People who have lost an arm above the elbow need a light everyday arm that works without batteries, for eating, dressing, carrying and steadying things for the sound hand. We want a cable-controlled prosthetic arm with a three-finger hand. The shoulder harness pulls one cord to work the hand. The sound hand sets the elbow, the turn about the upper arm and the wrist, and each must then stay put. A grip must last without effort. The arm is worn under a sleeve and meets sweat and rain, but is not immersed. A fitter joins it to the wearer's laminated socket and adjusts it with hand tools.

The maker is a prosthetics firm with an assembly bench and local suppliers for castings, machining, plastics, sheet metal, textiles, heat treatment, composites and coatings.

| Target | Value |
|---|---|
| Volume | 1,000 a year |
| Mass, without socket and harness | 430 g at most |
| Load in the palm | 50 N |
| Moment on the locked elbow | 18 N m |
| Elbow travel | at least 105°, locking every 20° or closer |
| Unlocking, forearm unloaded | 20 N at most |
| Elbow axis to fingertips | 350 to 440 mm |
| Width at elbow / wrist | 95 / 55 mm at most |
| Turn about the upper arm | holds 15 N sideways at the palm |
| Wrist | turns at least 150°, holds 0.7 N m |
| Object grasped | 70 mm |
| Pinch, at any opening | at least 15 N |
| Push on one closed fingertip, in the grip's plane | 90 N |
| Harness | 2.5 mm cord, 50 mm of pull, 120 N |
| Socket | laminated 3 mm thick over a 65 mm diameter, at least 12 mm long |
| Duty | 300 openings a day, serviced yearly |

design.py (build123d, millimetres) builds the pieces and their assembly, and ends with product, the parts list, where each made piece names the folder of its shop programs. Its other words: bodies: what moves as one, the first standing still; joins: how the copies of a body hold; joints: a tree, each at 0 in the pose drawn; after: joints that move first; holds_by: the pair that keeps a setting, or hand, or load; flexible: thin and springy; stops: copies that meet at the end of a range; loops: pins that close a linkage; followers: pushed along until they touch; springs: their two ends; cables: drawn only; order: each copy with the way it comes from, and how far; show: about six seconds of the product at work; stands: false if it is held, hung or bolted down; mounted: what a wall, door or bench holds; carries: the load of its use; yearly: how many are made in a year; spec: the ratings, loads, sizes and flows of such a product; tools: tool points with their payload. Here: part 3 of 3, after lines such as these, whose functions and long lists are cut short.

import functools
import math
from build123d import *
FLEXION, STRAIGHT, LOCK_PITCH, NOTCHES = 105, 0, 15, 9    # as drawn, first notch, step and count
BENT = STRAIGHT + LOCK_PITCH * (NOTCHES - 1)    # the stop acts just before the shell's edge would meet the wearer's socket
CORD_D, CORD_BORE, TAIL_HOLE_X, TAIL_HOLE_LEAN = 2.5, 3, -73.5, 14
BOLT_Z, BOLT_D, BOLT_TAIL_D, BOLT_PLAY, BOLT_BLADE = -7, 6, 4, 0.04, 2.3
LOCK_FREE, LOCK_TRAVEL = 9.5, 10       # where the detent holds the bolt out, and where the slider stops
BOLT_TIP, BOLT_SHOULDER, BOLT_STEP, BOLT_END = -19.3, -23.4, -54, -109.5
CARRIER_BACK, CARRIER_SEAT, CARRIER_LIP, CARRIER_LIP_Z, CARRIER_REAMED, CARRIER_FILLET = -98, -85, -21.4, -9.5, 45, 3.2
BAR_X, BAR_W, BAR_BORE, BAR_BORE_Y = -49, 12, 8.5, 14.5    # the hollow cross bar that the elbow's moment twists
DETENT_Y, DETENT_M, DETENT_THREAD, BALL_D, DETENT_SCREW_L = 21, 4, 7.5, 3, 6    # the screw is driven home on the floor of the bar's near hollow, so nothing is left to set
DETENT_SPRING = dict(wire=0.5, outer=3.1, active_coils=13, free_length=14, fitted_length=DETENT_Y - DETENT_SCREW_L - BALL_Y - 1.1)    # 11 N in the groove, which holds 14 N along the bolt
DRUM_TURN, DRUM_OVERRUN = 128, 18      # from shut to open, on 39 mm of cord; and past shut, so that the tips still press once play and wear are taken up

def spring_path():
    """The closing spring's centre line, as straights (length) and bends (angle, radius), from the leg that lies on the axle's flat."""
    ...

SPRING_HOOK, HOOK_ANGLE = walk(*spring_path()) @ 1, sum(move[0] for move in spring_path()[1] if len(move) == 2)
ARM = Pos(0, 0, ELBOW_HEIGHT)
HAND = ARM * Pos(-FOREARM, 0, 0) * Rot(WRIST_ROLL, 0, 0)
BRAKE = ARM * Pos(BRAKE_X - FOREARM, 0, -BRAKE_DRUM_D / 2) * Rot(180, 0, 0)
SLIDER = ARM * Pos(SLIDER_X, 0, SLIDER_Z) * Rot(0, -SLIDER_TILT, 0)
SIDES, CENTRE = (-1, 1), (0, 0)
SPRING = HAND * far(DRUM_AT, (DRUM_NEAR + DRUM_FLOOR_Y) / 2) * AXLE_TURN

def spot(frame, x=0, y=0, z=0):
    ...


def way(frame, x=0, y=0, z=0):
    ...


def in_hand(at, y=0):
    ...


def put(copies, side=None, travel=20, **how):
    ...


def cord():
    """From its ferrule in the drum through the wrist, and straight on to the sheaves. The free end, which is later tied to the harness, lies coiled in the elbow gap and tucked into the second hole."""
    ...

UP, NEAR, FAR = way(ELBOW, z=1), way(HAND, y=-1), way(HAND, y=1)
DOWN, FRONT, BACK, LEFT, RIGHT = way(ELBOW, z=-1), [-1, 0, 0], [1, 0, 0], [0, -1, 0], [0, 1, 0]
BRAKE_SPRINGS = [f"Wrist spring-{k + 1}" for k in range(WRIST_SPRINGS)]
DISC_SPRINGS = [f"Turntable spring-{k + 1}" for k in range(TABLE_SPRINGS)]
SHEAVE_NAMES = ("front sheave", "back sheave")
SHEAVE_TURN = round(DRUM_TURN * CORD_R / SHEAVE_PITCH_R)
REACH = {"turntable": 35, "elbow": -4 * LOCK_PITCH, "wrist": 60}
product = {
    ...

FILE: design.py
    "springs": [
        {"copy": "Lock spring-1", "from": ["forearm", spot(ARM, CARRIER_SEAT, 0, BOLT_Z)], "to": ["bolt", spot(ARM, BOLT_STEP, 0, BOLT_Z)]},
        {"copy": "Detent spring-1", "from": ["forearm", spot(ARM, BAR_X, DETENT_SCREW_L - DETENT_Y, BOLT_Z)],
         "to": ["ball", spot(ARM, BAR_X, DETENT_SCREW_L - DETENT_Y + DETENT_SPRING["fitted_length"], BOLT_Z)]},
        {"copy": "Closing spring-1", "from": ["palm", spot(SPRING, *spring_path()[0])], "to": ["drum", spot(SPRING, *SPRING_HOOK)]},
    ],
    "cables": [{"d": CORD_D, "finish": "white plastic", "through": cord()}],
    "order": [
        {"group": "ring", "steps": [put("Socket ring"), put("Turning bush", UP)]},
        put("Elbow body"), put("Lock sector", DOWN, 45), put("Sector pin", LEFT, 25), put("Bearing tube", LEFT, 70), put("Base plate", UP), put("Base screw-1, Base screw-2", UP),
        put("Turntable stud", UP), put("Elbow housing", DOWN, 65), put("Elbow bush-1", LEFT), put("Elbow bush-2", RIGHT),
        put("Friction disc", UP), put("@ring", UP), put("Key washer", UP), *[put(copy, UP) for copy in (*DISC_SPRINGS, "Friction nut", "Ring cover")],
        {"group": "base", "steps": [put("Hand base"), put("Cord guide", FRONT), put("Wrist pin", BACK), put("Cord guard", FRONT), put("Guard screw", FAR)]},
        {"group": "wrist", "steps": [put("Wrist insert"), put("Wrist bush-1", FRONT), put("Wrist bush-2", BACK), put("@base", FRONT, 30), put("Wrist shim", BACK), put("Wrist circlip", BACK)]},
        {"group": "outlet", "steps": [put("Cord outlet"), put("Sheave-1, Sheave-2", [0, 0, 1]), put("Sheave pin-1, Sheave pin-2", LEFT)]},
        {"group": "lock", "steps": [put("Lock carrier"), put("Bumper", [0, 0, -1]), put("Lock spring", BACK, 70), put("Lock bolt", BACK, 100), put("Release arm", FRONT),
                                    put("Bolt pin-1, Bolt pin-2", LEFT), put("Detent ball", LEFT, 40), put("Detent spring", LEFT, 40), put("Detent screw", LEFT, 40),
                                    put("@outlet", [0, 0, 1]), put("Outlet screw-1, Outlet screw-2", [0, 0, -1]),
                                    put("Strap pin-1, Strap pin-2", LEFT), put("Strap pin-3, Strap pin-4", RIGHT), put("Side strap-1", LEFT), put("Side strap-2", RIGHT)]},
        {"group": "lever", "steps": [put("Finger lever"), put("Drive rod", FAR), put("Rod pin", FAR)]},
        {"group": "linkage", "steps": [put("Finger hub"), put("@lever", NEAR), put("Link post", FAR), put("Finger-1", NEAR), put("Knuckle screw-1", NEAR),
                                       put("Link", FAR), put("Finger-2", FAR), put("Knuckle screw-2", FAR), put("Link pin", NEAR), put("Thumb", FAR), put("Link screw", FAR),
                                       put("Drum", NEAR, 30), put("Crank pin", FAR)]},
        {"group": "hand", "steps": [put("Thumb plate"), put("Finger post", NEAR), put("Hand screw-2", FAR), put("Thumb shim", NEAR), put("Drum axle", NEAR, 30), put("@linkage", NEAR, 35),
                                    put("Thumb pivot", NEAR), put("Hand screw-3", FAR), put("Cord ferrule", NEAR), put("Closing spring", NEAR),
                                    put("Palm plate", NEAR), put("Hand screw-1", NEAR), put("Spring disc", NEAR), put("Disc screw-1, Disc screw-2, Disc screw-3", NEAR)]},    # the disc is turned by the spring's preload before its screws go in
        {"group": "forearm", "steps": [put("Forearm shell"), put("@wrist", FRONT, 30),
                                       *[put(copy, way(BRAKE, z=1)) for copy in ("Brake shoe", *BRAKE_SPRINGS, "Brake screw")],    # the screw passes the shell, and so clocks the insert while its glue sets
                                       put("@lock", BACK, 140, turn={"at": spot(ARM, BAR_X + BAR_W / 2), "axis": LEFT, "angle": 7}),
                                       put("Side sleeve-1", LEFT), put("Side screw-1", LEFT), put("Side sleeve-2", RIGHT), put("Side screw-2", RIGHT),
                                       put("Slider", way(SLIDER, z=1)), put("Slider pin", LEFT),
                                       put("@hand", path=[way(HAND, -4, 0, -14), [-20, 0, 0]]), put("Lug screw-1, Lug screw-2", NEAR), put("Hand screw-4", FAR)]},
        put("@forearm", FRONT, 70), put("Elbow shaft", LEFT, 80),
        put("Pivot washer-1", LEFT), put("Pivot screw-1", LEFT), put("Pivot washer-2", RIGHT), put("Pivot screw-2", RIGHT),
    ],
    "show": [
        {"move": {"lock": LOCK_FREE}, "seconds": 0.3},
        {"move": REACH, "seconds": 1.3},
        {"move": {"lock": 0}, "seconds": 0.3},
        {"move": {**REACH, "cord drum": DRUM_TURN, **{name: side * SHEAVE_TURN for name, side in zip(SHEAVE_NAMES, SIDES)}}, "seconds": 0.8},
        {"move": {**REACH, "cord drum": 0, **dict.fromkeys(SHEAVE_NAMES, 0)}, "seconds": 0.7},
        {"move": {"lock": LOCK_FREE}, "seconds": 0.3},
        {"move": {"elbow": BENT - FLEXION, "turntable": -30, "wrist": -45}, "seconds": 1.6},
        {"move": {"elbow": 0, "turntable": 0, "wrist": 0}, "seconds": 0.9},
        {"move": {"lock": 0}, "seconds": 0.3},
    ],
    "tools": [{"on": "Palm plate-1", "at": in_hand((-70, 15), 4), "payload_kg": 5}],
    "carries": [{"on": ["Palm plate-1", "Thumb plate-1"], "newtons": 50}],
    "stands": False,
    "mounted": ["Socket ring-1"],
    "spec": {"grams": 430, "loads": [{"joint": "elbow", "newton_metres": 18}], "work": [{"drive": "cord drum", "by": "arm", "out": "fingers", "travel": 40}]},
}
